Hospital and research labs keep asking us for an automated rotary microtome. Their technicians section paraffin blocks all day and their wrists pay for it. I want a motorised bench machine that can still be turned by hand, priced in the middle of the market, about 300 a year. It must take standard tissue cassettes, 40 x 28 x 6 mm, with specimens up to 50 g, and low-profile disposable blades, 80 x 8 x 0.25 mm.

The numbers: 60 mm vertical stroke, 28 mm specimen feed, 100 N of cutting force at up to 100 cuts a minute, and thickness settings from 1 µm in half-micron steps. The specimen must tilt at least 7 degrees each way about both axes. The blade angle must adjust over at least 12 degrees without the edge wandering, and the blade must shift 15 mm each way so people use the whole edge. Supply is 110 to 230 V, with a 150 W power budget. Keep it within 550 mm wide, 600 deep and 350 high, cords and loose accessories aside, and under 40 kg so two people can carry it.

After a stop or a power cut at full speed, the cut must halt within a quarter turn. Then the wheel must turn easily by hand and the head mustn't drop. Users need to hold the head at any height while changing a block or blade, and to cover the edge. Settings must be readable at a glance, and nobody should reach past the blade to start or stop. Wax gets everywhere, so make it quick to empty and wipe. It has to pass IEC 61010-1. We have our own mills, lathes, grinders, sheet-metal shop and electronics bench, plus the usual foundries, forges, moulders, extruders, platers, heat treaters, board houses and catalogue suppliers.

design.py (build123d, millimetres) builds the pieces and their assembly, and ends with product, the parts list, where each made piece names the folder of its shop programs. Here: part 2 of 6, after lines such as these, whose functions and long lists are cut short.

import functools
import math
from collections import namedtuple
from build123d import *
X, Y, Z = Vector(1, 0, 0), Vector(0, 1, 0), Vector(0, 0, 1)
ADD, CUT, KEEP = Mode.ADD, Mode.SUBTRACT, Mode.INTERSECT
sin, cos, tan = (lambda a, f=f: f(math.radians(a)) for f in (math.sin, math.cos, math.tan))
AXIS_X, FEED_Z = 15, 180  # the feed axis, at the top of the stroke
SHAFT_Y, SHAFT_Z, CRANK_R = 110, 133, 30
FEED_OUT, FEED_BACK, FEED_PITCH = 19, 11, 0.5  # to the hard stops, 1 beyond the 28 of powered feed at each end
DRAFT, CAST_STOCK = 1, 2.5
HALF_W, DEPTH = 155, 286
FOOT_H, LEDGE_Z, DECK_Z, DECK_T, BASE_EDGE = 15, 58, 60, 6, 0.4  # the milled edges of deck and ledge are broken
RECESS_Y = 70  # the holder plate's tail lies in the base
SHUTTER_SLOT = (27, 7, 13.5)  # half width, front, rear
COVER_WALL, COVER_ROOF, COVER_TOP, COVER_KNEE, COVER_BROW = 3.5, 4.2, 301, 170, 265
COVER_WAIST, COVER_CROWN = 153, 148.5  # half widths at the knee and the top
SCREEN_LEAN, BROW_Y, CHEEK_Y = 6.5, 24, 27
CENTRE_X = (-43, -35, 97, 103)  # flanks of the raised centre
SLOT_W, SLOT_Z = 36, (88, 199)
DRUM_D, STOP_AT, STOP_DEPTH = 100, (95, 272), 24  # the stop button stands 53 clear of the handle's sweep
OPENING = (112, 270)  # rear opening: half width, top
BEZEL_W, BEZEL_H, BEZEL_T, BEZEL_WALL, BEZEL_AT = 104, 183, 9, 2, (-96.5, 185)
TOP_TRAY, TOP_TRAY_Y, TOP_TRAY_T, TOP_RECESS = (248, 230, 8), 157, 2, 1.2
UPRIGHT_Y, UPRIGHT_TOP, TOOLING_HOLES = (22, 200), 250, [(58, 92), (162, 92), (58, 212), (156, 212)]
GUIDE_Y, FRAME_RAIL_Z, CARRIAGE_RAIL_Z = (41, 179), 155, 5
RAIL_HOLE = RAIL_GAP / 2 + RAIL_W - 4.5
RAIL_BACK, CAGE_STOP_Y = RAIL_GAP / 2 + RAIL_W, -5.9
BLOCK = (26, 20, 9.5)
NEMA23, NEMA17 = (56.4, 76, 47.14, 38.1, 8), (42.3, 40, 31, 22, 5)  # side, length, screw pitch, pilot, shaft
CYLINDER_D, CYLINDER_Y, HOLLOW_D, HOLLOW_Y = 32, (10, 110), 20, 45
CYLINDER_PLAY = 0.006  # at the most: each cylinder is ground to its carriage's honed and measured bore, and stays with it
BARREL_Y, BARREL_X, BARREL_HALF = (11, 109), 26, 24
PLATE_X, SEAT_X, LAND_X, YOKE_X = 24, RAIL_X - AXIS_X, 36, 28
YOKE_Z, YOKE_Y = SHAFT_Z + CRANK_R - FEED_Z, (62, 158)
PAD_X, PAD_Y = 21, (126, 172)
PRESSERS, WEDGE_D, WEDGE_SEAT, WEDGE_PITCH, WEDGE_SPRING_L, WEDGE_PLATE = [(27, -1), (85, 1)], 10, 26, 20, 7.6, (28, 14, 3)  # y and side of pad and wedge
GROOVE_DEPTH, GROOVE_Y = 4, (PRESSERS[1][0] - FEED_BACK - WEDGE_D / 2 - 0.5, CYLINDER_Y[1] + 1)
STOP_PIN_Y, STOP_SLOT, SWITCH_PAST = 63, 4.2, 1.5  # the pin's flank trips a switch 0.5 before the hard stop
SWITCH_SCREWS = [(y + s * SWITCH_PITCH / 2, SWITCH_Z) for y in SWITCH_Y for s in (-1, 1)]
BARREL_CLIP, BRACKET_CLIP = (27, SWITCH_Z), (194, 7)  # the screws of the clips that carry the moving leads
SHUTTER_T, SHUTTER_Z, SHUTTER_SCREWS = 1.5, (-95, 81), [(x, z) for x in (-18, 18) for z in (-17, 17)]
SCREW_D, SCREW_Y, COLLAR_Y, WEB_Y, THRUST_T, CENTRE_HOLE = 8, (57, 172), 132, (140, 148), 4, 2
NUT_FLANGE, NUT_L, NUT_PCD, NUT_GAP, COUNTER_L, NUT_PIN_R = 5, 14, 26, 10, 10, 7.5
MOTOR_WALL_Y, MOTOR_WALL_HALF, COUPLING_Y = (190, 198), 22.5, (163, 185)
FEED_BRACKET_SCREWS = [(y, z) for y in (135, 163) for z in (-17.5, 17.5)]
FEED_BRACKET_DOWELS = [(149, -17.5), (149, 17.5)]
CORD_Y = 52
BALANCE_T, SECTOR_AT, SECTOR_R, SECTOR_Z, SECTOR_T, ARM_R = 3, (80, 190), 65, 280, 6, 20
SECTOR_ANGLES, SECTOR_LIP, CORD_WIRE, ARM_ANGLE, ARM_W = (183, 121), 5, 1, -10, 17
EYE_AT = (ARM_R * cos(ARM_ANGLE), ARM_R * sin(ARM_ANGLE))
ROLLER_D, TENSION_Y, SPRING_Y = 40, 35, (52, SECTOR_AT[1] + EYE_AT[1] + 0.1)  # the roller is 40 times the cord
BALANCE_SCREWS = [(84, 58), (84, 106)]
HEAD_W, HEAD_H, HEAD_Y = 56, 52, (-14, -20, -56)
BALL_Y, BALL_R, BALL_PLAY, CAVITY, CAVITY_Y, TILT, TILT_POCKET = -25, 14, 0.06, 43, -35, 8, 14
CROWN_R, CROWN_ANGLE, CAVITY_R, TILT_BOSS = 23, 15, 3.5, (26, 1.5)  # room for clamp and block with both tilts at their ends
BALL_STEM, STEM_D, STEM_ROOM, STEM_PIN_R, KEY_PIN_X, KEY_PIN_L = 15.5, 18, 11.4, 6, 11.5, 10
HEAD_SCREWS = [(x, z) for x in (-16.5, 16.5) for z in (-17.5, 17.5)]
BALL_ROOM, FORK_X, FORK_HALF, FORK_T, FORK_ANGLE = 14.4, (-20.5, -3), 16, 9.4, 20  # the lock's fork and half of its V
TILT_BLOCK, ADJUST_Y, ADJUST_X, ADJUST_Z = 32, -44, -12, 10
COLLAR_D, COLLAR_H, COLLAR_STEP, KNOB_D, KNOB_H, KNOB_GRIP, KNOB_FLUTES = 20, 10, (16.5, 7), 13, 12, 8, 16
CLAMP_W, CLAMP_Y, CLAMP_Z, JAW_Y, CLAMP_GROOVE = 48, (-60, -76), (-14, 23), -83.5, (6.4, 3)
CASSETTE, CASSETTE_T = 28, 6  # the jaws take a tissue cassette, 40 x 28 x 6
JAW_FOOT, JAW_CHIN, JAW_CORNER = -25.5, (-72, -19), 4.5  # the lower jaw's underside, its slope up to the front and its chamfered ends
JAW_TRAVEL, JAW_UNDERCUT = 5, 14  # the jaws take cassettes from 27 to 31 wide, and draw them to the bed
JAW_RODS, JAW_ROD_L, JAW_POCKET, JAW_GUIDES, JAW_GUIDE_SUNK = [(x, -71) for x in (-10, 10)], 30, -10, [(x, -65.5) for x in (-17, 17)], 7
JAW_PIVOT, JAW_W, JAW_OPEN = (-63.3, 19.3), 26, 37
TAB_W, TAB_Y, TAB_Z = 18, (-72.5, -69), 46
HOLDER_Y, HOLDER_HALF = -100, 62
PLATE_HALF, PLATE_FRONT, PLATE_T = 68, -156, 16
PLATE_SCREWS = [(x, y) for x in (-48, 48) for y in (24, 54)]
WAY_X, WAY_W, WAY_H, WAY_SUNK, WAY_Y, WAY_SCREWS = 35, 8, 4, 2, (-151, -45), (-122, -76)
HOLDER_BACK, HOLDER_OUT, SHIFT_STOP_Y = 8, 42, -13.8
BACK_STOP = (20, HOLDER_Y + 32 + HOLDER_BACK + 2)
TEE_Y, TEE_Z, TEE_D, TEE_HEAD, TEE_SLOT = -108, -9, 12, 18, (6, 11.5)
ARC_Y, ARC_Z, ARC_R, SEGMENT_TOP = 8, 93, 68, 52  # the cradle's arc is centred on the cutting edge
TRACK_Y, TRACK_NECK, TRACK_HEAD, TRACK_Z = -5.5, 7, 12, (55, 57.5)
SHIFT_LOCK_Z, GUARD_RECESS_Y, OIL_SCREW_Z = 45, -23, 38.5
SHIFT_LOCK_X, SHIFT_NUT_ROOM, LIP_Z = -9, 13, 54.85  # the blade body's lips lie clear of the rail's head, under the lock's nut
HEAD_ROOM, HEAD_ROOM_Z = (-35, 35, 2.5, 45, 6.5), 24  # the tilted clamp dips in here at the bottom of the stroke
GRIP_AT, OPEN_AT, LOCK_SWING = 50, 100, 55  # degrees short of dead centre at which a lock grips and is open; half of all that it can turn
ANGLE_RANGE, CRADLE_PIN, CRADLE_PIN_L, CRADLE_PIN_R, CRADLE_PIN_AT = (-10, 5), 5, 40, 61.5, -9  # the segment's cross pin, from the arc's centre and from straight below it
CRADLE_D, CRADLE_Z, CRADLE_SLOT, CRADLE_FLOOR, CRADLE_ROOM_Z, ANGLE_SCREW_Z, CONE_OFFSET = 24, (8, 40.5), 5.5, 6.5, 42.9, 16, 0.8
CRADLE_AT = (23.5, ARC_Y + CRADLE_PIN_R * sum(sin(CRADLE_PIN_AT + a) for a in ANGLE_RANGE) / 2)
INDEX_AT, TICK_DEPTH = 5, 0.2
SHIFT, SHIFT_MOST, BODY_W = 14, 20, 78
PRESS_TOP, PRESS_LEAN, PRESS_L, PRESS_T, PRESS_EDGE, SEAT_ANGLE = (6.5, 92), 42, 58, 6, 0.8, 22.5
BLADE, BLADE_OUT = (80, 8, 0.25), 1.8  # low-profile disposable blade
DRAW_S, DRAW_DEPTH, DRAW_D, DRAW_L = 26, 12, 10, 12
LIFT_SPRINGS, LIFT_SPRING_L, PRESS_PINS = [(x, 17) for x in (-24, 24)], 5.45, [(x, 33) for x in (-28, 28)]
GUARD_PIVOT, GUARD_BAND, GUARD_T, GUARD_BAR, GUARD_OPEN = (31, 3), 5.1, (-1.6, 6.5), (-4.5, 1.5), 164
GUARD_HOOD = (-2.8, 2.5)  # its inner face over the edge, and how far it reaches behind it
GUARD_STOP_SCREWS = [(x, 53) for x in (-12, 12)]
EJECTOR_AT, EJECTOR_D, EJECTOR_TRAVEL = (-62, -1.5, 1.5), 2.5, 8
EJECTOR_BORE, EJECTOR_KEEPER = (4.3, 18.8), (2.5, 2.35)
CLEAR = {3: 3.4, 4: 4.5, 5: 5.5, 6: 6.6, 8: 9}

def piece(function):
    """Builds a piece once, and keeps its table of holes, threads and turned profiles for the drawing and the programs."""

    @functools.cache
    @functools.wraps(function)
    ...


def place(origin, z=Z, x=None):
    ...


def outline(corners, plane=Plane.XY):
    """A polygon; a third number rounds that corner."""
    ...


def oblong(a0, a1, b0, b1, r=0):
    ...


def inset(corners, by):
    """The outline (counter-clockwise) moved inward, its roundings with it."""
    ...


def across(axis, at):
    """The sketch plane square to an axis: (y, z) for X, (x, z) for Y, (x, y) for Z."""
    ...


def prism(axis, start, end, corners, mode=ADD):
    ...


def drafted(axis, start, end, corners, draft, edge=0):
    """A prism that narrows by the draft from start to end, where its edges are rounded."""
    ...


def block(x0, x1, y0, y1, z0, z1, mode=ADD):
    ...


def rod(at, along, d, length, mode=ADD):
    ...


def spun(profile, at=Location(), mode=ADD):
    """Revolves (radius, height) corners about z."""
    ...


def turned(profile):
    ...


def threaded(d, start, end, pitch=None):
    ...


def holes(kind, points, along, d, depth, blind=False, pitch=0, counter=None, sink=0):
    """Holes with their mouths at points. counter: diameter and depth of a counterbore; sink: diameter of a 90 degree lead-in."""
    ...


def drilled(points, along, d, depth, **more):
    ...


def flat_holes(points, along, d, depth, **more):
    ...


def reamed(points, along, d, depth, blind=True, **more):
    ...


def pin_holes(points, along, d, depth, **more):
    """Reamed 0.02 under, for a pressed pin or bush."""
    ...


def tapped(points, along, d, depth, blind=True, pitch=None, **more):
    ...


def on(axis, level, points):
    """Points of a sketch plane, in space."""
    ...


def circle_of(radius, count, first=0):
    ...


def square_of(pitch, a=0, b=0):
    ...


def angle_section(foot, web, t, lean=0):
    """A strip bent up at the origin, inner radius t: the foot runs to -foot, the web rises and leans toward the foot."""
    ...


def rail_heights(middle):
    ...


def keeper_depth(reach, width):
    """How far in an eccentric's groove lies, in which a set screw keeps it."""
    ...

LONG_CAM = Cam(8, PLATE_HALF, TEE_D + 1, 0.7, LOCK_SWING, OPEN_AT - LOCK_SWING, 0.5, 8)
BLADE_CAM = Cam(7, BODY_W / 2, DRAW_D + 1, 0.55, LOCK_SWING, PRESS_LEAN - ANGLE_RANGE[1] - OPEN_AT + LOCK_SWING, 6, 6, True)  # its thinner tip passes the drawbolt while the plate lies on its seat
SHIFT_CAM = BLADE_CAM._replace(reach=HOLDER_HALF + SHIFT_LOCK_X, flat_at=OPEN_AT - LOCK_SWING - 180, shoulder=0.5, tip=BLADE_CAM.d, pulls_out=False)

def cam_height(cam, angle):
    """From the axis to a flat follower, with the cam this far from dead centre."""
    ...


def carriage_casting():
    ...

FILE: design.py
@piece
def make_carriage():
    with BuildPart() as carriage:
        add(carriage_casting())
        block(LAND_X, 50, 0, 200, -70, 80, CUT)
        block(SEAT_X, 50, 30, GUIDE_Y[0] + RAIL_BACK, -70, 80, CUT)
        block(SEAT_X, 50, GUIDE_Y[1] - RAIL_BACK, 200, -70, 80, CUT)
        prism(X, YOKE_X, 50, oblong(*YOKE_Y, YOKE_Z - BLOCK[1] / 2, YOKE_Z + BLOCK[1] / 2, 5.5), CUT)
        block(-40, -BARREL_X, 0, 120, -30, 30, CUT)
        block(0, PAD_X, PAD_Y[0] - 2, 200, -30, 30, CUT)
        block(-40, 30, 0, BARREL_Y[0], -30, 30, CUT)
        prism(X, -BARREL_X - 1, -10, oblong(STOP_PIN_Y - FEED_OUT - 2, STOP_PIN_Y + FEED_BACK + 2, -STOP_SLOT / 2, STOP_SLOT / 2, STOP_SLOT / 2), CUT)  # its ends are the feed's hard stops, and its sides key the pin against what the wedge can't hold
        holes("bore", [(0, BARREL_Y[0], 0)], Y, CYLINDER_D, BARREL_Y[1] - BARREL_Y[0], counter=(38, 2.5))
        tapped(on(Y, BARREL_Y[0], SHUTTER_SCREWS), Y, 3, 6)
        tapped(on(X, SEAT_X, [(y, z) for y in (GUIDE_Y[0] + RAIL_HOLE, GUIDE_Y[1] - RAIL_HOLE) for z in rail_heights(CARRIAGE_RAIL_Z) if y > SHAFT_Y or z != CARRIAGE_RAIL_Z]), -X, 4, SEAT_X - PLATE_X, blind=False)
        tapped([(SEAT_X, GUIDE_Y[0] + RAIL_HOLE, CARRIAGE_RAIL_Z)], -X, 4, 9)
        for y, side in PRESSERS:
            block(-10, 8, y - 16, y + 16, *sorted((side * WEDGE_SEAT, side * 35)), CUT)
            holes("ream", [(0, y, side * WEDGE_SEAT)], -Z * side, WEDGE_D, 12)
            tapped(on(Z, side * WEDGE_SEAT, [(0, y + s * WEDGE_PITCH / 2) for s in (-1, 1)]), -Z * side, 3, 6)
        tapped(on(X, -BARREL_X, SWITCH_SCREWS), X, 3, 8)
        tapped(on(X, -BARREL_X, [BARREL_CLIP]), X, 4, 6.5)
        tapped(on(X, PAD_X, FEED_BRACKET_SCREWS[:1]), X, 4, YOKE_X - PAD_X, blind=False)
        tapped(on(X, PAD_X, FEED_BRACKET_SCREWS[1:]), X, 4, 7.2)
        reamed(on(X, PAD_X, FEED_BRACKET_DOWELS[:1]), X, 4.03, YOKE_X - PAD_X, blind=False)
        reamed(on(X, PAD_X, FEED_BRACKET_DOWELS[1:]), X, 4.03, 7)
        tapped([(0, CORD_Y, BARREL_HALF + 0.55)], -Z, 4, 8.6, blind=False)
    return carriage.part


ALONG_FEED = place((0, 0, 0), Y, X)  # turned pieces of the feed: z is the product's y


@piece
def make_feed_cylinder():  # hardened and ground; all of it that passes the wiper is plain
    r, (front, rear), root = (CYLINDER_D - CYLINDER_PLAY) / 2, CYLINDER_Y, CYLINDER_D / 2 - GROOVE_DEPTH
    with BuildPart() as cylinder:
        turned([(0, front + 4), (8, front + 4), (8, front + 0.4), (8.4, front), (r - 0.5, front), (r, front + 0.5), (r, rear - 0.5), (r - 0.5, rear), (HOLLOW_D / 2 + 0.4, rear), (HOLLOW_D / 2, rear - 0.4), (HOLLOW_D / 2, HOLLOW_Y), (0, HOLLOW_Y)])
        slot = lambda half: oblong(-half, half, GROOVE_Y[0] - half, GROOVE_Y[1] + half, half)
        loft([outline(slot(h * tan(30)), across(Y, -root - h)) for h in (0.2, 5)], ruled=True, mode=CUT)  # V groove of 60 degrees
        tapped([(0, 0, front + 4)], Z, 6, 14)
        pin_holes([(0, 12, front)], Z, 3, 5.5)
        tapped(on(Z, rear, circle_of(NUT_PCD / 2, 3)), -Z, 3, 7)
        pin_holes([(-CYLINDER_D / 2, 0, STOP_PIN_Y)], X, 4, 6.5, blind=False)
    return cylinder.part


WEDGE_TIP, WEDGE_SHOULDER = CYLINDER_D / 2 - GROOVE_DEPTH + 1, CYLINDER_D / 2 + 0.6


def spring_cup(face):
    """The round body of pad and wedge; z = 0 is the feed axis."""
    r, top = WEDGE_D / 2 - 0.01, WEDGE_SEAT - 0.5
    turned([(0, face), (r - 0.3, face), (r, face + 0.3), (r, top - 0.3), (r - 0.3, top), (0, top)])
    flat_holes([(0, 0, top)], -Z, 7.3, top - WEDGE_SEAT + WEDGE_SPRING_L)


def wedge_half(z):
    return (z - CYLINDER_D / 2 + GROOVE_DEPTH) * tan(30)


@piece
def make_wedge():
    r = WEDGE_D / 2
    with BuildPart() as wedge:
        spring_cup(WEDGE_TIP)
        for s in (-1, 1):
            prism(X, -r, r, [(s * wedge_half(WEDGE_TIP), WEDGE_TIP), (s * wedge_half(WEDGE_SHOULDER), WEDGE_SHOULDER), (s * r, WEDGE_SHOULDER), (s * r, WEDGE_TIP)], CUT)
    return wedge.part


@piece
def make_guide_pad():
    with BuildPart() as pad:
        spring_cup(CYLINDER_D / 2)
    return pad.part


@piece
def make_wedge_plate():
    long, wide, t = WEDGE_PLATE
    with BuildPart() as plate:
        prism(Z, 0, t, oblong(-long / 2, long / 2, -wide / 2, wide / 2, 3))
        drilled(on(Z, t, [(s * WEDGE_PITCH / 2, 0) for s in (-1, 1)]), -Z, CLEAR[3], t)
    return plate.part


@piece
def make_feed_screw():  # its thread is turned in tempered steel and lapped with its nuts, not ground
    r, (tip, end), lock, centre = SCREW_D / 2, SCREW_Y, WEB_Y[1] + THRUST_T, CENTRE_HOLE / 2 / tan(30)
    with BuildPart() as screw:
        turned([(0, tip + centre), (CENTRE_HOLE / 2, tip), (r - 0.4, tip), (r, tip + 0.4), (r, COLLAR_Y - 2), (r - 0.5, COLLAR_Y - 2), (r - 0.5, COLLAR_Y), (9, COLLAR_Y), (9, WEB_Y[0] - THRUST_T), (r - 0.01, WEB_Y[0] - THRUST_T), (r - 0.01, lock - 2), (r - 0.5, lock - 2), (r - 0.5, lock - 0.5), (r, lock - 0.5),
                (r, COUPLING_Y[0] - 3.4), (r - 0.4, COUPLING_Y[0] - 3), (2.5, COUPLING_Y[0] - 3), (2.5, end - 0.4), (2.1, end), (0, end)])
        threaded(SCREW_D, COLLAR_Y - 2, tip, FEED_PITCH)
        threaded(SCREW_D, lock - 0.5, COUPLING_Y[0] - 3, FEED_PITCH)
    return screw.part


@piece
def make_feed_nut():  # z = 0 is the flange's seat
    r = HOLLOW_D / 2 - 0.02
    with BuildPart() as nut:
        turned([(0, -NUT_L), (r - 0.4, -NUT_L), (r, 0.4 - NUT_L), (r, 0), (15.8, 0), (15.8, NUT_FLANGE), (0, NUT_FLANGE)])
        tapped([(0, 0, NUT_FLANGE)], -Z, SCREW_D, NUT_FLANGE + NUT_L, blind=False, pitch=FEED_PITCH)
        drilled(on(Z, NUT_FLANGE, circle_of(NUT_PCD / 2, 3)), -Z, CLEAR[3], NUT_FLANGE)
        pin_holes([(NUT_PIN_R, 0, -NUT_L)], Z, 2, 5)
    return nut.part


@piece
def make_counter_nut():
    r = HOLLOW_D / 2 - 0.15
    with BuildPart() as nut:
        turned([(0, 0), (r - 0.3, 0), (r, 0.3), (r, COUNTER_L - 0.3), (r - 0.3, COUNTER_L), (0, COUNTER_L)])
        tapped([(0, 0, COUNTER_L)], -Z, SCREW_D, COUNTER_L, blind=False, pitch=FEED_PITCH)
        drilled([(NUT_PIN_R, 0, COUNTER_L)], -Z, 2.2, COUNTER_L)
    return nut.part


@piece
def make_feed_bracket():
    half, foot = MOTOR_WALL_HALF, PAD_X - 6
    with BuildPart() as bracket:
        prism(X, foot, PAD_X, oblong(PAD_Y[0] + 4, MOTOR_WALL_Y[1], -half, half))  # 1 clear of the nut's screws with the cylinder right back
        block(-12, foot, *WEB_Y, -12, 12)
        block(-half, foot, *MOTOR_WALL_Y, -half, half)
        drilled(on(X, foot, FEED_BRACKET_SCREWS), X, CLEAR[4], 6)
        pin_holes(on(X, PAD_X, FEED_BRACKET_DOWELS), -X, 4, 6, blind=False)
        holes("bore", [(0, MOTOR_WALL_Y[1], 0)], -Y, NEMA17[3] + 0.04, 8, sink=NEMA17[3] + 0.8)
        tapped(on(Y, MOTOR_WALL_Y[1], [p for p in square_of(NEMA17[2]) if p[0] < 0]), -Y, 3, 8, blind=False)
        tapped(on(Y, MOTOR_WALL_Y[1], [p for p in square_of(NEMA17[2]) if p[0] > 0]), -Y, 3, 8.5)
        pin_holes([(0, WEB_Y[1], 0)], -Y, 12, 8, blind=False)
        tapped(on(X, -half, [BRACKET_CLIP]), X, 4, 6.5)
    return bracket.part


@piece
def make_slot_shutter():
    with BuildPart() as shutter:
        prism(Z, 0, SHUTTER_T, oblong(-24, 24, *SHUTTER_Z, 3))
        rod((0, 0, 0), Z, CYLINDER_D + 0.8, SHUTTER_T, CUT)
        drilled(on(Z, SHUTTER_T, SHUTTER_SCREWS), -Z, CLEAR[3], SHUTTER_T)
    return shutter.part


# ================================================================ Balancer

ROLLER_AT = (CORD_Y + ROLLER_D / 2, SECTOR_Z - ROLLER_D / 2)
ROLLER_TAB_X, SPRING_X, BALANCE_Z = -3, SECTOR_AT[0] + EYE_AT[0], UPRIGHT_TOP + BALANCE_T


@piece
def make_balancer_plate():
    t, left, rear, past = BALANCE_T, ROLLER_TAB_X + 2 * BALANCE_T, UPRIGHT_Y[1], CORD_Y + ROLLER_D
    with BuildPart() as plate:
        prism(Z, 0, t, [(left, TENSION_Y + 2 * t), (SPRING_X + 12, TENSION_Y + 2 * t), (SPRING_X + 12, 70, 5), (97, 84, 5), (97, rear, 5), (66, rear, 5), (66, 135, 10), (30, past + 14, 10), (left, past + 14)])
        prism(Y, ROLLER_AT[0] - 16, ROLLER_AT[0] + 16, [(ROLLER_TAB_X - a, *rest) for a, *rest in angle_section(8, 22, t)])
        prism(X, SPRING_X - 12, SPRING_X + 12, [(TENSION_Y - a, *rest) for a, *rest in angle_section(8, SECTOR_Z - UPRIGHT_TOP + 8, t)])
        prism(Z, 0, t, oblong(AXIS_X - 4, AXIS_X + 6.5, CORD_Y - 3, past + 3, 2), CUT)  # the roller's window
        drilled(on(Z, t, BALANCE_SCREWS + [SECTOR_AT]), -Z, CLEAR[6], t)
        drilled([(SPRING_X, TENSION_Y + t, SECTOR_Z - UPRIGHT_TOP)], -Y, CLEAR[5], t)
        tapped([(ROLLER_TAB_X + t, ROLLER_AT[0], ROLLER_AT[1] - UPRIGHT_TOP)], -X, 5, t, blind=False)
    return plate.part


@piece
def make_cord_roller():
    r, groove = ROLLER_D / 2, AXIS_X - ROLLER_TAB_X - BALANCE_T - 0.1
    with BuildPart() as roller:
        turned([(0, 0), (4.4, 0), (4.4, groove - 3), (r + 1, groove - 3), (r + 1, groove - 0.75), (r - 0.5, groove - 0.75), (r - 0.5, groove + 0.75), (r + 1, groove + 0.75), (r + 1, groove + 3), (5, groove + 3), (5, 19.8), (0, 19.8)])
        reamed([(0, 0, 19.8)], -Z, 6.03, 19.8, blind=False)
    return roller.part


@piece
def make_sector_post():
    seat = SECTOR_Z - SECTOR_T / 2 - BALANCE_Z
    top = seat + SECTOR_T + 0.15
    with BuildPart() as post:
        turned([(0, -11), (2.5, -11), (3, -10.5), (3, -2), (2.3, -2), (2.3, 0), (8, 0), (8, 16), (6, 16), (6, seat), (3.985, seat), (3.985, top), (3, top), (3, top + 0.75), (3.985, top + 0.75), (3.985, top + 1.9), (3.6, top + 2.3), (0, top + 2.3)])
        threaded(6, -2, -11)
        for s in (-1, 1):  # flats for a 13 mm spanner
            block(s * 6.5, s * 9, -9, 9, 4, 16, CUT)
    return post.part


def ray(radius, angle):
    return radius * cos(angle), radius * sin(angle)


CORD_KEEPER = ray(SECTOR_R + 2, SECTOR_ANGLES[1] + 4)


@piece
def make_sector_lever():  # the cord's swaged sleeve bears on the end face, and a pin keeps the cord in its groove
    r, (a0, a1) = SECTOR_R + SECTOR_LIP, SECTOR_ANGLES
    with BuildPart() as lever:
        with BuildSketch():
            with BuildLine():
                ThreePointArc(ray(r, a0), ray(r, (a0 + a1) / 2), ray(r, a1))
                Polyline(ray(r, a1), ray(8, a1), ray(8, a0 + 70), ray(r, a0))
            make_face()
            with Locations(ray(ARM_R / 2, ARM_ANGLE)):
                SlotCenterToCenter(ARM_R, ARM_W, rotation=ARM_ANGLE)
        extrude(amount=SECTOR_T / 2, both=True)
        fillet([e for e in lever.edges().filter_by(Axis.Z) if -10 < e.center().X < -1 and abs(e.center().Y) > 1], 5.5)
        spun([(SECTOR_R - 0.5, -0.75), (r + 1, -0.75), (r + 1, 0.75), (SECTOR_R - 0.5, 0.75)], mode=CUT)  # the cord's groove
        pin_holes(on(Z, SECTOR_T / 2, [(0, 0), EYE_AT]), -Z, 12, SECTOR_T, blind=False)
        pin_holes([(*CORD_KEEPER, SECTOR_T / 2)], -Z, 2, SECTOR_T, blind=False)
    return lever.part


@piece
def make_spring_eye():  # the spring's hook lies still in it, and it turns in the lever's bush
    half, end = SECTOR_T / 2, SECTOR_T / 2 + 2
    with BuildPart() as eye:
        turned([(0, -end), (3.7, -end), (3.985, 0.3 - end), (3.985, -half - 1), (3.8, -half - 1), (3.8, -half - 0.1), (3.985, -half - 0.1), (3.985, half), (5.5, half), (5.5, end), (0, end)])  # groove for DIN 471 8
        for s in (-1, 1):
            drilled([(0, 0, s * end)], -Z * s, 5, end, sink=6.5)
    return eye.part


# ================================================================ Specimen head, about the feed axis

CONE, FRONT_CONE = BALL_R / sin(45) + BALL_PLAY, BALL_R / sin(30) + BALL_PLAY  # from the ball's centre to the apex of its rear and its front seat


@piece
def make_head_mount():
    w, h, (rear, front, _) = HEAD_W / 2, HEAD_H / 2, HEAD_Y
    mouth = CONE - (front - BALL_Y)
    with BuildPart() as mount:
        prism(Y, front, rear, [(w, -h, 4), (w, h, 4), (-w + 4, h, 4), (-w, h + 3, 3), (-37, h + 3, 3), (-38, 16, 12), (-49, 2, 4), (-49, -6, 3), (-w, -6, 4), (-w, -h, 4)])
        block(-60, -w, front, front + 2, -40, 40, CUT)  # the wing passes behind the lever
        rod((0, rear, 0), Y, CYLINDER_D - 0.5, CYLINDER_Y[0] - rear)
        spun([(0, 0), (7.98, 0), (7.98, 3.2), (7.58, 3.6), (0, 3.6)], Pos(0, CYLINDER_Y[0], 0) * ALONG_FEED)  # pilot
        spun([(0, 0), (mouth, 0), (5.5, mouth - 5.5), (0, mouth - 5.5)], Pos(0, front, 0) * ALONG_FEED, CUT)  # the ball's rear seat
        drilled([(0, front, 0)], Y, CLEAR[6], CYLINDER_Y[0] + 3.6 - front, counter=(11, 21))
        tapped(on(Y, front, HEAD_SCREWS), Y, 4, rear - front, blind=False)
        drilled([(0, CYLINDER_Y[0], -12)], -Y, 3.1, 6, blind=True)
    return mount.part


def fork_room():
    back, tip, half = FORK_X[0] - 0.4, FORK_X[1] + 3.5, FORK_HALF + 0.1
    side = [(tip, half, 2.6), (back + 9, half, 2.6), (back, half - 7, 2.6)]
    return side + [(x, -z, r) for x, z, r in side[::-1]]


def front_seat(radius):
    return BALL_Y - FRONT_CONE + radius / tan(30)


@piece
def make_head_housing():
    w, h, (_, rear, front) = HEAD_W / 2, HEAD_H / 2, HEAD_Y
    r, c, corner = BALL_ROOM, CAVITY / 2, math.hypot(w, h)
    with BuildPart() as housing:
        prism(Y, front, rear, oblong(-w, w, -h, h, 4))
        chamfer(housing.faces().sort_by(Axis.Y)[0].outer_wire().edges(), 2)
        spun([(CROWN_R, front), (corner, front), (corner, front + (corner - CROWN_R) * tan(CROWN_ANGLE))], ALONG_FEED, CUT)  # behind the clamp its front falls away to the corners
        prism(Y, front, CAVITY_Y, oblong(-c, c, -c, c, CAVITY_R), CUT)
        spun([(0, rear), (r, rear), (r, front_seat(r)), (STEM_ROOM, front_seat(STEM_ROOM)), (STEM_ROOM, CAVITY_Y), (0, CAVITY_Y)], ALONG_FEED, CUT)
        prism(Y, BALL_Y - FORK_T / 2 - 0.1, rear, fork_room(), CUT)
        drilled(on(Y, CAVITY_Y, HEAD_SCREWS), Y, CLEAR[4], rear - CAVITY_Y, counter=(7.5, 4.2))
        tapped([(ADJUST_X, ADJUST_Y, h)], -Z, 10, h - c, blind=False, pitch=0.75)
        tapped([(w, ADJUST_Y, ADJUST_Z)], -X, 10, w - c, blind=False, pitch=0.75)
        tapped([(ADJUST_X, ADJUST_Y, -h)], Z, 6, h - c, blind=False)
        tapped([(-w, ADJUST_Y, ADJUST_Z)], X, 6, w - c, blind=False)
        tapped([(-w, BALL_Y, 0)], X, 6, w + FORK_X[0], blind=False)
        holes("ream", [(w, BALL_Y, 0)], -X, 3.03, w - BALL_R + 0.2)  # the key pin
        tapped([(w, BALL_Y, 0)], -X, 4, w - KEY_PIN_X - KEY_PIN_L + 1.2)
    return housing.part


@piece
def make_head_ball():  # about its centre
    r, stem, back = BALL_R, STEM_D / 2 - 0.01, math.sqrt(BALL_R**2 - 5**2)
    with BuildPart() as ball:
        Sphere(r)
        block(-r, r, -r, r, -r - 1, -back, CUT)
        spun([(0, 0), (stem, 0), (stem, BALL_STEM - 0.3), (stem - 0.3, BALL_STEM), (0, BALL_STEM)])
        prism(X, KEY_PIN_X - 0.5, r + 1, oblong(-1.53, 1.53, -3.6, 3.6, 1.53), CUT)  # the key pin keeps it from turning about the feed axis
        drilled([(0, 0, BALL_STEM)], -Z, 5, BALL_STEM + back)  # a key reaches the mount's screw through it, and the head comes off whole
        tapped([(0, 0, BALL_STEM)], -Z, 6, 13)
        pin_holes([(STEM_PIN_R, 0, BALL_STEM)], -Z, 3, 5.2)  # its pin keys the tilt block
    return ball.part


@piece
def make_ball_fork():  # its V grips the ball above and below, 13 from the tilt axis, and wedges it between both seats: 9 N m for 45 N on the lever
    (back, tip), flank = FORK_X, lambda x: BALL_R / cos(FORK_ANGLE) + x * tan(FORK_ANGLE)
    with BuildPart() as fork:
        half = [(back, FORK_HALF - 7, 3), (back + 9, FORK_HALF, 3), (tip, FORK_HALF), (tip, flank(tip)), (-BALL_ROOM, flank(-BALL_ROOM), 8)]
        prism(Z, -FORK_T / 2, FORK_T / 2, [(x, -y, *r) for x, y, *r in half] + half[::-1])
    return fork.part


@piece
def make_tilt_block():
    half, rear = TILT_BLOCK / 2, CAVITY_Y - 3.5
    with BuildPart() as tilt:
        prism(Y, CLAMP_Y[0], rear - TILT_BOSS[1], oblong(-half, half, -half, half, 1))
        rod((0, rear, 0), -Y, *TILT_BOSS)
        spun([(0, 0), (5.98, 0), (5.98, 1.4), (5.58, 1.8), (0, 1.8)], place((0, CLAMP_Y[0], 0), -Y))
        drilled([(0, rear, 0)], -Y, CLEAR[6], rear - CLAMP_Y[0] + 1.8, counter=(STEM_D, rear - BALL_Y + BALL_STEM))
        drilled([(STEM_PIN_R, BALL_Y - BALL_STEM, 0)], -Y, 3.1, 4, blind=True)
        flat_holes([(ADJUST_X, ADJUST_Y, -half)], Z, 5.2, TILT_POCKET)
        flat_holes([(-half, ADJUST_Y, ADJUST_Z)], X, 5.2, TILT_POCKET)
    return tilt.part


@piece
def make_adjuster_collar():
    r, (neck, step), well = COLLAR_D / 2, COLLAR_STEP, 6
    with BuildPart() as collar:
        turned([(0, -4.4), (4.5, -4.4), (5, -3.9), (5, -1.1), (4.4, -1.1), (4.4, 0), (r, 0), (r, step - 0.6), (r - 0.6, step), (neck / 2, step), (neck / 2, COLLAR_H - 0.4), (neck / 2 - 0.4, COLLAR_H), (0, COLLAR_H)])
        threaded(10, -1.1, -4.4, 0.75)
        flat_holes([(0, 0, COLLAR_H)], -Z, KNOB_D + 0.5, well)  # the knob sinks into it
        tapped([(0, 0, COLLAR_H - well)], -Z, 5, COLLAR_H - well + 4.4, blind=False, pitch=0.5)
    return collar.part


ADJUSTER_L, FLUTE_R = 19, KNOB_D / 2 + 0.65


@piece
def make_tilt_adjuster():  # z = 0 is its tip
    r, top = KNOB_D / 2, ADJUSTER_L + KNOB_H
    with BuildPart() as adjuster:
        turned([(0, 0), (1.5, 0), (2.5, 1), (2.5, ADJUSTER_L - 1.5), (2.1, ADJUSTER_L - 1.5), (2.1, ADJUSTER_L), (r, ADJUSTER_L), (r, top - 0.6), (r - 0.6, top), (0, top)])
        with Locations((0, 0, top)), PolarLocations(FLUTE_R, KNOB_FLUTES):
            Cylinder(1, 2 * KNOB_GRIP, mode=CUT)
        threaded(5, ADJUSTER_L - 1.5, 0, 0.5)
    return adjuster.part


JAW_ROOT = CASSETTE / 2 + CASSETTE_T * tan(JAW_UNDERCUT)  # where the fixed jaw meets the bed
ROD_TOP, JAW_HUB = CLAMP_Z[0] + JAW_ROD_L + 3, 2.7
# The lever's room, as half width, front, rear and floor: for its tab, for its heel at rest, and for its nose, which stops there when the jaw is open
LEVER_ROOMS = [(TAB_W / 2 + 2, -78, -70, 17.5), (JAW_W / 2 + 0.1, -74.5, -55, JAW_PIVOT[1] - JAW_HUB), (JAW_W / 2 + 0.1, -74.5, -65, ROD_TOP - JAW_TRAVEL)]


@piece
def make_clamp_body():  # the cut presses the cassette up against its fixed jaw
    w, (rear, face), (low, high), (wide, deep) = CLAMP_W / 2, CLAMP_Y, CLAMP_Z, CLAMP_GROOVE
    with BuildPart() as clamp:
        prism(Y, JAW_Y, rear, [(-w, low), (w, low), (w, high, 2), (-w, high, 2)])
        prism(X, -w, w, [(JAW_Y, low), (face, low), (face, JAW_ROOT), (JAW_Y, JAW_ROOT - (face - JAW_Y) * tan(JAW_UNDERCUT))], CUT)  # the cassette's bed
        prism(Y, face, face + deep, oblong(-wide / 2, wide / 2, low - wide, 11, wide / 2), CUT)
        for s in (-1, 1):  # finger recesses
            prism(Y, face, face + 5, oblong(s * (w + 3) - 10, s * (w + 3) + 10, -10, 10, 6), CUT)
        for half, front, back, floor in LEVER_ROOMS:
            prism(Z, floor, high, oblong(-half, half, front, back, 1.6), CUT)
        drilled([(0, face, 0)], Y, CLEAR[6], rear - face, counter=(10.5, 7))
        flat_holes([(0, rear, 0)], -Y, 12, 2, sink=12.6)
        drilled(on(Z, high, JAW_RODS), -Z, 4.3, high - low, counter=(7.3, high - JAW_POCKET))
        reamed(on(Z, low, JAW_GUIDES), Z, 4.1, 21)
        for s in (-1, 1):
            pin_holes([(s * w, *JAW_PIVOT)], -X * s, 3, w - JAW_W / 2, blind=False)
    return clamp.part


@piece
def make_clamp_jaw():
    w, (rear, face), top, (knee, chin), (wide, deep) = CLAMP_W / 2, CLAMP_Y, CLAMP_Z[0], JAW_CHIN, CLAMP_GROOVE
    with BuildPart() as jaw:
        prism(X, -w, w, [(JAW_Y, chin), (knee, JAW_FOOT), (rear - 0.5, JAW_FOOT), (rear - 0.5, top), (face - 1, top, 6.5), (JAW_Y, top + (face - 1 - JAW_Y) * tan(JAW_UNDERCUT))])
        prism(Y, JAW_Y, rear, [(JAW_CORNER - w, JAW_FOOT), (w - JAW_CORNER, JAW_FOOT), (w, JAW_FOOT + JAW_CORNER), (w, 0), (-w, 0), (-w, JAW_FOOT + JAW_CORNER)], KEEP)
        block(-wide / 2, wide / 2, JAW_Y, face + deep, JAW_FOOT, 0, CUT)
        tapped(on(Z, top, JAW_RODS), -Z, 3, 8)
        pin_holes(on(Z, top, JAW_GUIDES), -Z, 4, JAW_GUIDE_SUNK + 0.2)
    return jaw.part

@piece
def make_clamp_lever():  # its tab, pulled forward with 32 N, presses both rods down
    w, top, (y, z), nose = JAW_W / 2, CLAMP_Z[1], JAW_PIVOT, JAW_RODS[0][1] - 2
    with BuildPart() as lever:
        prism(X, -w, w, [(nose, ROD_TOP, 2), (y - JAW_HUB - 0.6, ROD_TOP, 3.1), (y - 1.2, z - JAW_HUB, JAW_HUB), (y + 1.7, z - JAW_HUB), (y + JAW_HUB, z - 1.7), (y + JAW_HUB, top, 3), (nose + 0.5, top), (nose, top - 1.5)])
        prism(Y, *TAB_Y, [(-TAB_W / 2, top), (TAB_W / 2, top), (TAB_W / 2, TAB_Z, 3), (-TAB_W / 2, TAB_Z, 3)])
        prism(X, -TAB_W / 2, TAB_W / 2, [(TAB_Y[0], top - 1), (y - 2, top - 1), (y - 2, top), (TAB_Y[1], top, 3.1), (TAB_Y[1], top + 4), (TAB_Y[0], top + 4)])
        drilled([(w, *JAW_PIVOT)], -X, 3.1, JAW_W)
    return lever.part


# ================================================================ Blade holder


@piece
def make_holder_plate():  # z = 0 is its top face, y is the product's
    half, front, rear = SHUTTER_SLOT
    with BuildPart() as plate:
        prism(Z, -PLATE_T, 0, [(-PLATE_HALF, PLATE_FRONT, 1), (PLATE_HALF, PLATE_FRONT, 1), (PLATE_HALF, RECESS_Y - 0.2, 9), (-PLATE_HALF, RECESS_Y - 0.2, 9)])
        prism(Z, -PLATE_T, 0, oblong(-half, half, front, rear, 3.2), CUT)
        for x in (-WAY_X, WAY_X):
            prism(Z, -WAY_SUNK, 0, oblong(x - WAY_W / 2, x + WAY_W / 2, *WAY_Y, WAY_W / 2), CUT)
        drilled(on(Z, 0, PLATE_SCREWS), -Z, CLEAR[8], PLATE_T, counter=(14, 8.5))
        tapped(on(Z, -WAY_SUNK, [(x, y) for x in (-WAY_X, WAY_X) for y in WAY_SCREWS]), -Z, 3, 8.5)
        pin_holes([(*BACK_STOP, 0)], -Z, 4, 7.2)
        reamed([(0, TEE_Y, 0)], -Z, TEE_D, PLATE_T, blind=False)
        reamed([(-PLATE_HALF, TEE_Y, TEE_Z)], X, LONG_CAM.d, keeper_depth(*LONG_CAM[1:3]) + 5)
        tapped([(keeper_depth(*LONG_CAM[1:3]) - PLATE_HALF, TEE_Y, -PLATE_T)], Z, 3, PLATE_T + TEE_Z - 3.5, blind=False)
    return plate.part


@piece
def make_holder_rail():
    half = WAY_W / 2 - 0.02
    with BuildPart() as rail:
        prism(Z, -WAY_SUNK, WAY_H, oblong(-half, half, WAY_Y[0] + 0.1, WAY_Y[1] - 0.1, half))
        chamfer(rail.faces().sort_by(Axis.Z)[-1].edges(), 0.6)
        drilled(on(Z, WAY_H, [(0, y) for y in WAY_SCREWS]), -Z, CLEAR[3], WAY_H + WAY_SUNK, counter=(6.3, 3.2))  # the head has twice the shank's play, and a wall of 0.8 stays
    return rail.part


def tee_window():
    half, floor = LONG_CAM.d / 2 + 0.1, TEE_Z - cam_height(LONG_CAM, GRIP_AT)
    return oblong(-half, half, floor, floor + LONG_CAM.d + 0.1, 2)


@piece
def make_t_piece():  # z = 0 is the plate's top face; the cam pulls on the window's floor, and lifts it by a set screw
    r, head, low, top = TEE_D / 2 - 0.025, TEE_HEAD / 2, 0.3 - PLATE_T, TEE_SLOT[1] - 1
    with BuildPart() as tee:
        turned([(0, low), (r - 0.5, low), (r, low + 0.5), (r, TEE_SLOT[0]), (head, TEE_SLOT[0]), (head, top - 0.5), (head - 0.5, top), (0, top)])
        tapped([(0, 0, top)], -Z, 5, 16)
        prism(X, -head, head, tee_window(), CUT)
    return tee.part


def tick(angle, *radii):
    return [(ARC_Y + r * sin(angle), ARC_Z - r * cos(angle)) for r in radii]


def angle_ticks():
    """The blade angle scale on the base's right end, every 5 degrees."""
    return [tick(INDEX_AT + a, ARC_R + 0.6, ARC_R + 5) for a in range(ANGLE_RANGE[0], ANGLE_RANGE[1] + 1, 5)]


def angle_index():
    return [tick(INDEX_AT, ARC_R - 5, ARC_R - 0.6)]


def engraved(x, lines):
    """V grooves of 90 degrees in a face that looks along +x."""
    for a, b in lines:
        with BuildSketch(across(X, x), mode=Mode.PRIVATE) as mouth:
            SlotCenterPoint(((a[0] + b[0]) / 2, (a[1] + b[1]) / 2), b, 2 * TICK_DEPTH)
        extrude(mouth.sketch, 0.02 - TICK_DEPTH, taper=45, mode=CUT)


@piece
def make_holder_base():
    w = HOLDER_HALF
    with BuildPart() as base:
        prism(X, -w, w, [(-31, 0), (32, 0), (32, 24), (28.5, 27.6), (0, 27.6), (0, 32.4), (-24, 32.4), (-24, 30, 6.5), (-31, 21)])
        rod((-w, ARC_Y, ARC_Z), X, 2 * ARC_R, 2 * w, CUT)
        block(-TEE_D / 2 - 0.3, TEE_D / 2 + 0.3, -40, 40, 0, TEE_SLOT[0], CUT)
        block(-TEE_HEAD / 2 - 0.8, TEE_HEAD / 2 + 0.8, -40, 40, *TEE_SLOT, CUT)
        for x, play in ((-WAY_X, 0.03), (WAY_X, 0.25)):  # the left rail guides
            block(x - WAY_W / 2 - play, x + WAY_W / 2 + play, -40, 40, 0, WAY_H + 0.5, CUT)
        prism(Z, HEAD_ROOM_Z, 40, oblong(*HEAD_ROOM), CUT)
        rod((*CRADLE_AT, CRADLE_FLOOR), Z, CRADLE_D, 30, CUT)
        tapped([(w, CRADLE_AT[1], ANGLE_SCREW_Z)], -X, 8, w - CRADLE_AT[0] - CRADLE_D / 2 + 1.2, blind=False, counter=(8.5, 9))
        engraved(w, angle_ticks())
    return base.part


def cradle_room():
    x, y = CRADLE_AT
    return oblong(x - CRADLE_D / 2 - 0.1, x + CRADLE_D / 2 + 0.1, y - CRADLE_D / 2 - CRADLE_PIN_R * sin(ANGLE_RANGE[1]) - 0.2, 22, CRADLE_D / 2)


SHIFT_NUT_Z = SHIFT_LOCK_Z + DRAW_DEPTH - PRESS_T
SHIFT_SPRING_Z = SHIFT_NUT_Z - DRAW_L - LIFT_SPRING_L


@piece
def make_holder_segment():
    w, neck, head, keeper = HOLDER_HALF, TRACK_NECK / 2, TRACK_HEAD / 2, keeper_depth(*SHIFT_CAM[1:3])
    oil_way = ARC_Z - math.sqrt(ARC_R**2 - (ARC_Y - SHIFT_STOP_Y - 2) ** 2)
    with BuildPart() as segment:
        prism(X, -w, w, [(-25, 20), (25, 20), (25, 29), (19.5, 34), (4, 34), (4, SEGMENT_TOP), (-16, SEGMENT_TOP), (-25, 40.5)])
        rod((-w, ARC_Y, ARC_Z), X, 2 * ARC_R, 2 * w, KEEP)
        block(-w, w, TRACK_Y - neck, TRACK_Y + neck, SEGMENT_TOP, TRACK_Z[0])
        block(-w, w, TRACK_Y - head, TRACK_Y + head, *TRACK_Z)
        block(SHIFT_LOCK_X - SHIFT_NUT_ROOM / 2, SHIFT_LOCK_X + SHIFT_NUT_ROOM / 2, -20, 10, SEGMENT_TOP, TRACK_Z[1], CUT)
        prism(Z, 30, 50, oblong(-35, 35, -40, GUARD_RECESS_Y, 5.5), CUT)  # room for the guard
        prism(Z, 20, SEGMENT_TOP, oblong(*HEAD_ROOM), CUT)
        reamed([(-w, TRACK_Y, SHIFT_LOCK_Z)], X, SHIFT_CAM.d, keeper + 5)
        holes("ream", [(SHIFT_LOCK_X, TRACK_Y, SEGMENT_TOP)], -Z, DRAW_D, SEGMENT_TOP - SHIFT_NUT_Z + DRAW_L + 0.5, blind=True)
        flat_holes([(SHIFT_LOCK_X, TRACK_Y, SEGMENT_TOP)], -Z, 4.2, SEGMENT_TOP - SHIFT_SPRING_Z)
        tapped([(keeper - w, HEAD_ROOM[2], SHIFT_LOCK_Z)], -Y, 3, HEAD_ROOM[2] - TRACK_Y - 3, blind=False)
        prism(Z, 20, CRADLE_ROOM_Z, cradle_room(), CUT)
        holes("ream", [(w, *tick(CRADLE_PIN_AT, CRADLE_PIN_R)[0])], -X, CRADLE_PIN - 0.02, w - CRADLE_AT[0] + CRADLE_PIN_L / 2 + 0.5, blind=True, counter=(5.5, w - CRADLE_AT[0] - CRADLE_PIN_L / 2 - 1))
        engraved(w, angle_index())
        tapped([(0, SHIFT_STOP_Y, oil_way)], Z, 3, SEGMENT_TOP - oil_way, blind=False, counter=(3.5, SEGMENT_TOP - oil_way - 8))
        tapped([(0, GUARD_RECESS_Y, OIL_SCREW_Z)], Y, 4, SHIFT_STOP_Y - GUARD_RECESS_Y - 2)  # the cradle is oiled through it and the stop screw's hole
    return segment.part


SHIFT_NUT_TOP, SHIFT_NUT_SLOT = TRACK_Z[1] - 0.25, (1.5, 1)


@piece
def make_shift_nut():  # on a drawbolt, it draws the blade body's foot down on the segment: 900 N for 30 N on the lever; turning it sets where the lock grips
    neck, head, (wide, deep) = TRACK_NECK / 2 - 0.1, TRACK_HEAD / 2, SHIFT_NUT_SLOT
    with BuildPart() as nut:
        turned([(0, SHIFT_NUT_Z), (neck, SHIFT_NUT_Z), (neck, LIP_Z), (head, LIP_Z), (head, SHIFT_NUT_TOP - 0.3), (head - 0.3, SHIFT_NUT_TOP), (0, SHIFT_NUT_TOP)])
        tapped([(0, 0, SHIFT_NUT_Z)], Z, 4, SHIFT_NUT_TOP - SHIFT_NUT_Z, blind=False, pitch=0.5)
        block(-head, head, -wide / 2, wide / 2, SHIFT_NUT_TOP - deep, SHIFT_NUT_TOP, CUT)
    return nut.part


def cradle_window(steps=2):
    """The way of the segment's pin through the bolt: points of an arc about the cradle's centre."""
    low, high = ANGLE_RANGE[0] + 0.1, ANGLE_RANGE[1] - 0.1
    return [tick(CRADLE_PIN_AT + low + (high - low) * k / steps, CRADLE_PIN_R + (CRADLE_SLOT - CRADLE_PIN) / 2)[0] for k in range(steps + 1)]


CONE_SEAT = 9  # across the countersink in which the angle screw's point bears


@piece
def make_cradle_bolt():  # the angle screw's point, set low in its countersink, wedges it down, and it draws the segment into the cradle by its pin: 1.7 kN for 5 N m
    r, (low, top) = CRADLE_D / 2 - 0.04, CRADLE_Z
    with BuildPart() as bolt:
        turned([(0, low), (r - 0.5, low), (r, low + 0.5), (r, top - 3), (r - 3, top), (0, top)])
        with BuildSketch(Plane.YZ):
            with BuildLine(mode=Mode.PRIVATE) as way:
                ThreePointArc(*[(y - CRADLE_AT[1], z) for y, z in cradle_window()])
            SlotArc(way.wire(), CRADLE_SLOT)
        extrude(amount=CRADLE_D, both=True, mode=CUT)
        drilled([(CRADLE_D / 2, 0, ANGLE_SCREW_Z + CONE_OFFSET)], -X, 4, CRADLE_D, sink=CONE_SEAT)
    return bolt.part


# The pressure plate's own frame: y runs down its face from the top edge, z goes into the body.
PRESS = Plane((0, *PRESS_TOP), x_dir=X, z_dir=(0, cos(PRESS_LEAN), -sin(PRESS_LEAN)))
BEVEL = PRESS_LEAN - SEAT_ANGLE
# The blade's seat: y runs down from the pressure plate's lip, z goes into the body.
SEAT = Plane(PRESS.from_local_coords((0, 0, 1)), x_dir=X, z_dir=(0, cos(SEAT_ANGLE), -sin(SEAT_ANGLE)))
LEDGE = BLADE[1] - BLADE_OUT
# The body's back falls away, so that the block clears it at the steepest blade angle
BACK = Plane(SEAT.from_local_coords((0, 1.2, BLADE[2] + 0.45)), x_dir=X, z_dir=(0, cos(ANGLE_RANGE[1]), -sin(ANGLE_RANGE[1])))
CAM = PRESS.from_local_coords((0, DRAW_S, DRAW_DEPTH))
BLADE_KEEPER = CAM + X * (BODY_W / 2 - keeper_depth(*BLADE_CAM[1:3]))


def body_section():
    p, s = (lambda a, b, f=f: tuple(f.from_local_coords((0, a, b)))[1:] for f in (PRESS, SEAT))
    knee, foot = 14.6, SEGMENT_TOP
    return [(BACK.origin.Y - (BACK.origin.Z - foot) * tan(ANGLE_RANGE[1]), foot), s(1.2, BLADE[2] + 0.45), s(1.2, BLADE[2]), s(LEDGE, BLADE[2]), s(LEDGE, 0.05), s(LEDGE + 2.5, 0.05), s(LEDGE + 2.5, 0.45), s(knee + 0.5, 0.45),
            p(38, PRESS_T + 0.45), p(38, PRESS_T), p(46, PRESS_T), (p(46, PRESS_T)[0], foot)]


@piece
def make_blade_body():
    w, into, face = BODY_W / 2, PRESS.z_dir, lambda points: [PRESS.from_local_coords((x, s, PRESS_T + 0.45)) for x, s in points]
    wall = -BACK.to_local_coords(CAM).Z
    with BuildPart() as body:
        prism(X, -w, w, body_section())
        block(-w, w, TRACK_Y - TRACK_NECK / 2 - 0.04, TRACK_Y + TRACK_NECK / 2 + 0.04, 40, LIP_Z, CUT)
        block(-w, w, TRACK_Y - TRACK_HEAD / 2 - 0.3, TRACK_Y + TRACK_HEAD / 2 + 0.3, LIP_Z, TRACK_Z[1] + 0.25, CUT)
        prism(Z, 40, SEGMENT_TOP + 2, oblong(-w - 3, SHIFT_MOST + 1.5, SHIFT_STOP_Y - 1.7, SHIFT_STOP_Y + 1.7, 1.5), CUT)  # its end stops the shift to the left; to the right the body slides off for cleaning
        reamed(face([(0, DRAW_S)]), into, DRAW_D, 21, blind=False)
        flat_holes(face(LIFT_SPRINGS), into, 4.2, 5)
        flat_holes(face(PRESS_PINS), into, 3.1, 5)
        reamed([CAM + X * w], -X, BLADE_CAM.d, w + BLADE_CAM.width / 2 + 0.3)
        reamed([CAM + X * w], -X, BLADE_CAM.tip, keeper_depth(*BLADE_CAM[1:3]) + 5)
        tapped([BLADE_KEEPER + BACK.z_dir * wall], -BACK.z_dir, 3, wall - 2.5, blind=False)
    return body.part


@piece
def make_pressure_plate():
    w = BODY_W / 2
    with BuildPart() as plate:
        prism(Z, 0, PRESS_T, [(-w, 0), (w, 0), (w, PRESS_L, 3), (-w, PRESS_L, 3)])
        chamfer([e for e in plate.edges().group_by(Axis.Z)[0] if e.center().Y > 1], PRESS_EDGE)
        prism(X, -w, w, [(0, 1), ((PRESS_T - 1) / tan(BEVEL), PRESS_T), (0, PRESS_T)], CUT)
        tapped([(0, DRAW_S, PRESS_T)], -Z, 4, 4.4, pitch=0.5)
        pin_holes(on(Z, PRESS_T, PRESS_PINS), -Z, 3, 3.6)
        tapped(on(Z, PRESS_T, GUARD_STOP_SCREWS), -Z, 3, 3.9)
        for s in (-1, 1):
            tapped([(s * w, *GUARD_PIVOT)], -X * s, 3, 8)
    return plate.part


def drawbolt_window():
    half, floor = BLADE_CAM.d / 2 + 0.1, DRAW_DEPTH - PRESS_T + cam_height(BLADE_CAM, GRIP_AT)
    roof = floor - BLADE_CAM.d - 0.1
    return [(-half, roof, half - 0.1), (half, roof, half - 0.1), (half, floor, 2), (-half, floor, 2)]


@piece
def make_drawbolt():  # z = 0 is the underside of the pressure plate or the shift nut; its thread sets where the lock grips
    r = DRAW_D / 2 - 0.08
    with BuildPart() as bolt:
        turned([(0, -4), (1.7, -4), (2, -3.7), (2, 0), (1.65, 0), (1.65, 0.8), (r, 0.8), (r, DRAW_L - 1.5), (r - 1.5, DRAW_L), (0, DRAW_L)])
        threaded(4, 0, -4, 0.5)
        prism(X, -DRAW_D, DRAW_D, drawbolt_window(), CUT)
    return bolt.part


GUARD_IN, BLADE_ROOM = BODY_W / 2 + 0.2, BLADE[0] / 2 + 1.2


@piece
def make_blade_guard():  # in the pressure plate's frame
    a, b, (top, under), (pivot, depth), (end, _, z) = GUARD_IN, GUARD_IN + GUARD_BAND, GUARD_T, GUARD_PIVOT, EJECTOR_AT
    (high, low), (hood, reach) = GUARD_BAR, GUARD_HOOD
    with BuildPart() as guard:
        prism(Z, top, under, [(b, high, 4), (end, high, 1), (end, low, 1), (-b - 2, low, 3), (-b - 2, 12, 2), (-b, 15, 3), (-b, pivot + 4.5, 1), (-a, pivot + 4.5), (-a, low, 2), (a, low, 2), (a, pivot + 4.5), (b, pivot + 4.5, 1)])
        prism(Z, 0, under, oblong(-BLADE_ROOM, b + 3, hood, 9, 1.6), CUT)  # room for the blade, and its way out to the right
        block(-BLADE_ROOM, b, high, 0, reach, under, CUT)  # the hood is short, and shuts under the raised clamp at any cutting feed
        for s in (-1, 1):
            drilled([(s * b, pivot, depth)], -X * s, 4.1, GUARD_BAND)
        drilled([EJECTOR_AT], X, EJECTOR_D + 0.1, 1.6 - end - BLADE_ROOM, counter=EJECTOR_BORE)
        holes("ream", [(end + EJECTOR_KEEPER[0], high, z + EJECTOR_KEEPER[1])], Y, 1.98, low - high)
    return guard.part


EJECTOR_COLLAR = EJECTOR_KEEPER[0] + 1, EJECTOR_KEEPER[0] + 3


@piece
def make_ejector():  # z = 0 is the guard's end; with the guard shut, it pushes the used blade out to the right
    r, (low, high), collar, tip = EJECTOR_D / 2, EJECTOR_COLLAR, EJECTOR_BORE[0] / 2 - 0.05, -EJECTOR_AT[0] - BLADE_ROOM
    with BuildPart() as ejector:
        turned([(0, -EJECTOR_TRAVEL - 1.5), (2.1, -EJECTOR_TRAVEL - 1.5), (2.5, -EJECTOR_TRAVEL - 1.1), (2.5, -EJECTOR_TRAVEL), (r, -EJECTOR_TRAVEL), (r, low), (collar, low), (collar, high), (r, high), (r, tip), (0, tip)])
    return ejector.part


@piece
def make_guard_stop():
    with BuildPart() as stop:
        prism(Z, 0, 2, oblong(-32, 22, 48.5, PRESS_L + 4.5, 2))
        drilled(on(Z, 2, GUARD_STOP_SCREWS), -Z, CLEAR[3], 2)
    return stop.part


# ================================================================ Cover, screen and trays


def half_width(z):
    low, high, a, b = (LEDGE_Z, COVER_KNEE, HALF_W, COVER_WAIST) if z <= COVER_KNEE else (COVER_KNEE, COVER_TOP, COVER_WAIST, COVER_CROWN)
    return a + (b - a) * (z - low) / (high - low)


def screen_y(z):
    return 1.5 + (z - LEDGE_Z) * tan(SCREEN_LEAN)


def cover_section(z):
    """The cover's outline at a height."""
    half, lean, brow = half_width(z), (z - LEDGE_Z) * tan(DRAFT), max(z - COVER_BROW, 0) / (COVER_TOP - COVER_BROW)
    centre, knee = lean + (BROW_Y - lean) * brow, 1 + (COVER_KNEE - LEDGE_Z) * tan(DRAFT)
    cheek = 1 + lean if z <= COVER_KNEE else knee + (CHEEK_Y - knee) * (z - COVER_KNEE) / (COVER_TOP - COVER_KNEE)
    a, b, c, d = CENTRE_X
    r = 4.5 + 4.5 * brow
    return [(-half, screen_y(z), 8), (a, screen_y(z), 2), (b, centre, r + 1), (c, centre, r), (d, cheek, 2), (half, cheek, 10), (half, DEPTH - lean, 14), (-half, DEPTH - lean, 14)]


def cover_body(wall, top, edge):
    """The cover's solid form, a wall in from its skin, rounded over toward the top."""
    section = lambda z, more=0: outline(inset(cover_section(z), wall + more), across(Z, z))
    with BuildPart() as body:
        loft([section(z) for z in (LEDGE_Z, COVER_KNEE, COVER_BROW, top - edge)], ruled=True)
        loft([section(top - edge + edge * sin(a), edge - edge * cos(a)) for a in (0, 20, 40, 60)] + [section(top, edge - edge * cos(82))])
    return body.part


FINGER_NOTCH = (-136, -120, 147, 183, 5)


@functools.cache
def cover_outside():
    long, deep, _ = TOP_TRAY
    x0, x1, y0, y1, depth = FINGER_NOTCH
    with BuildPart() as body:
        add(cover_body(0, COVER_TOP, 7))
        add(drafted(Z, COVER_TOP + 1, COVER_TOP - TOP_RECESS, oblong(-long / 2 - 0.8, long / 2 + 0.8, TOP_TRAY_Y - deep / 2 - 0.8, TOP_TRAY_Y + deep / 2 + 0.8, 2), 5), mode=CUT)
        add(drafted(Z, COVER_TOP + 1, COVER_TOP - depth, oblong(x0, x1, y0, y1, 4), 10, edge=1.5), mode=CUT)
    return body.part


@functools.cache
def cover_inside():
    x0, x1, y0, y1, depth = FINGER_NOTCH
    with BuildPart() as room:
        add(cover_body(COVER_WALL, COVER_TOP - COVER_ROOF, 3.5))
        add(drafted(Z, COVER_TOP + 1, COVER_TOP - depth - 3, oblong(x0 - 3.5, x1 + 3.5, y0 - 3.5, y1 + 3.5, 7.5), 10), mode=CUT)
    return room.part


def wall_plane(side, y, z):
    """On the outside of the cover's left (-1) or right (1) wall, facing out."""
    lean = half_width(z - 0.5) - half_width(z + 0.5)
    return Plane((side * half_width(z), y, z), x_dir=Y * side, z_dir=(side, 0, lean))


SCREEN = Plane((BEZEL_AT[0], screen_y(BEZEL_AT[1]), BEZEL_AT[1]), x_dir=X, z_dir=(0, -cos(SCREEN_LEAN), sin(SCREEN_LEAN)))
# The cover's inner rear face, from deck level: x is the product's, y goes up, z points into the machine.
REAR = Plane((0, DEPTH - COVER_WALL - (DECK_Z - LEDGE_Z) * tan(DRAFT), DECK_Z), x_dir=X, z_dir=(0, -cos(DRAFT), -sin(DRAFT)))


@functools.cache
def cover_openings():
    """What the side cores leave open: front, right and rear."""
    with BuildPart() as front:
        prism(Y, -60, 12, oblong(AXIS_X - SLOT_W / 2, AXIS_X + SLOT_W / 2, *SLOT_Z, SLOT_W / 2))
        prism(Y, -60, 40, oblong(BEZEL_AT[0] - 33, BEZEL_AT[0] + 33, BEZEL_AT[1] - 62, BEZEL_AT[1] + 62, 5))
    with BuildPart() as right:
        rod((140, SHAFT_Y, SHAFT_Z), X, DRUM_D + 3, 80)
    with BuildPart() as rear:
        prism(Y, 270, 350, [(-OPENING[0], LEDGE_Z), (OPENING[0], LEDGE_Z), (OPENING[0], OPENING[1], 15), (-OPENING[0], OPENING[1], 15)])
    return front.part, right.part, rear.part


@functools.cache
def cover_moulding():
    with BuildPart() as shell:
        add(cover_outside())
        add(cover_inside(), mode=CUT)
        add(cover_openings(), mode=CUT)
    return shell.part
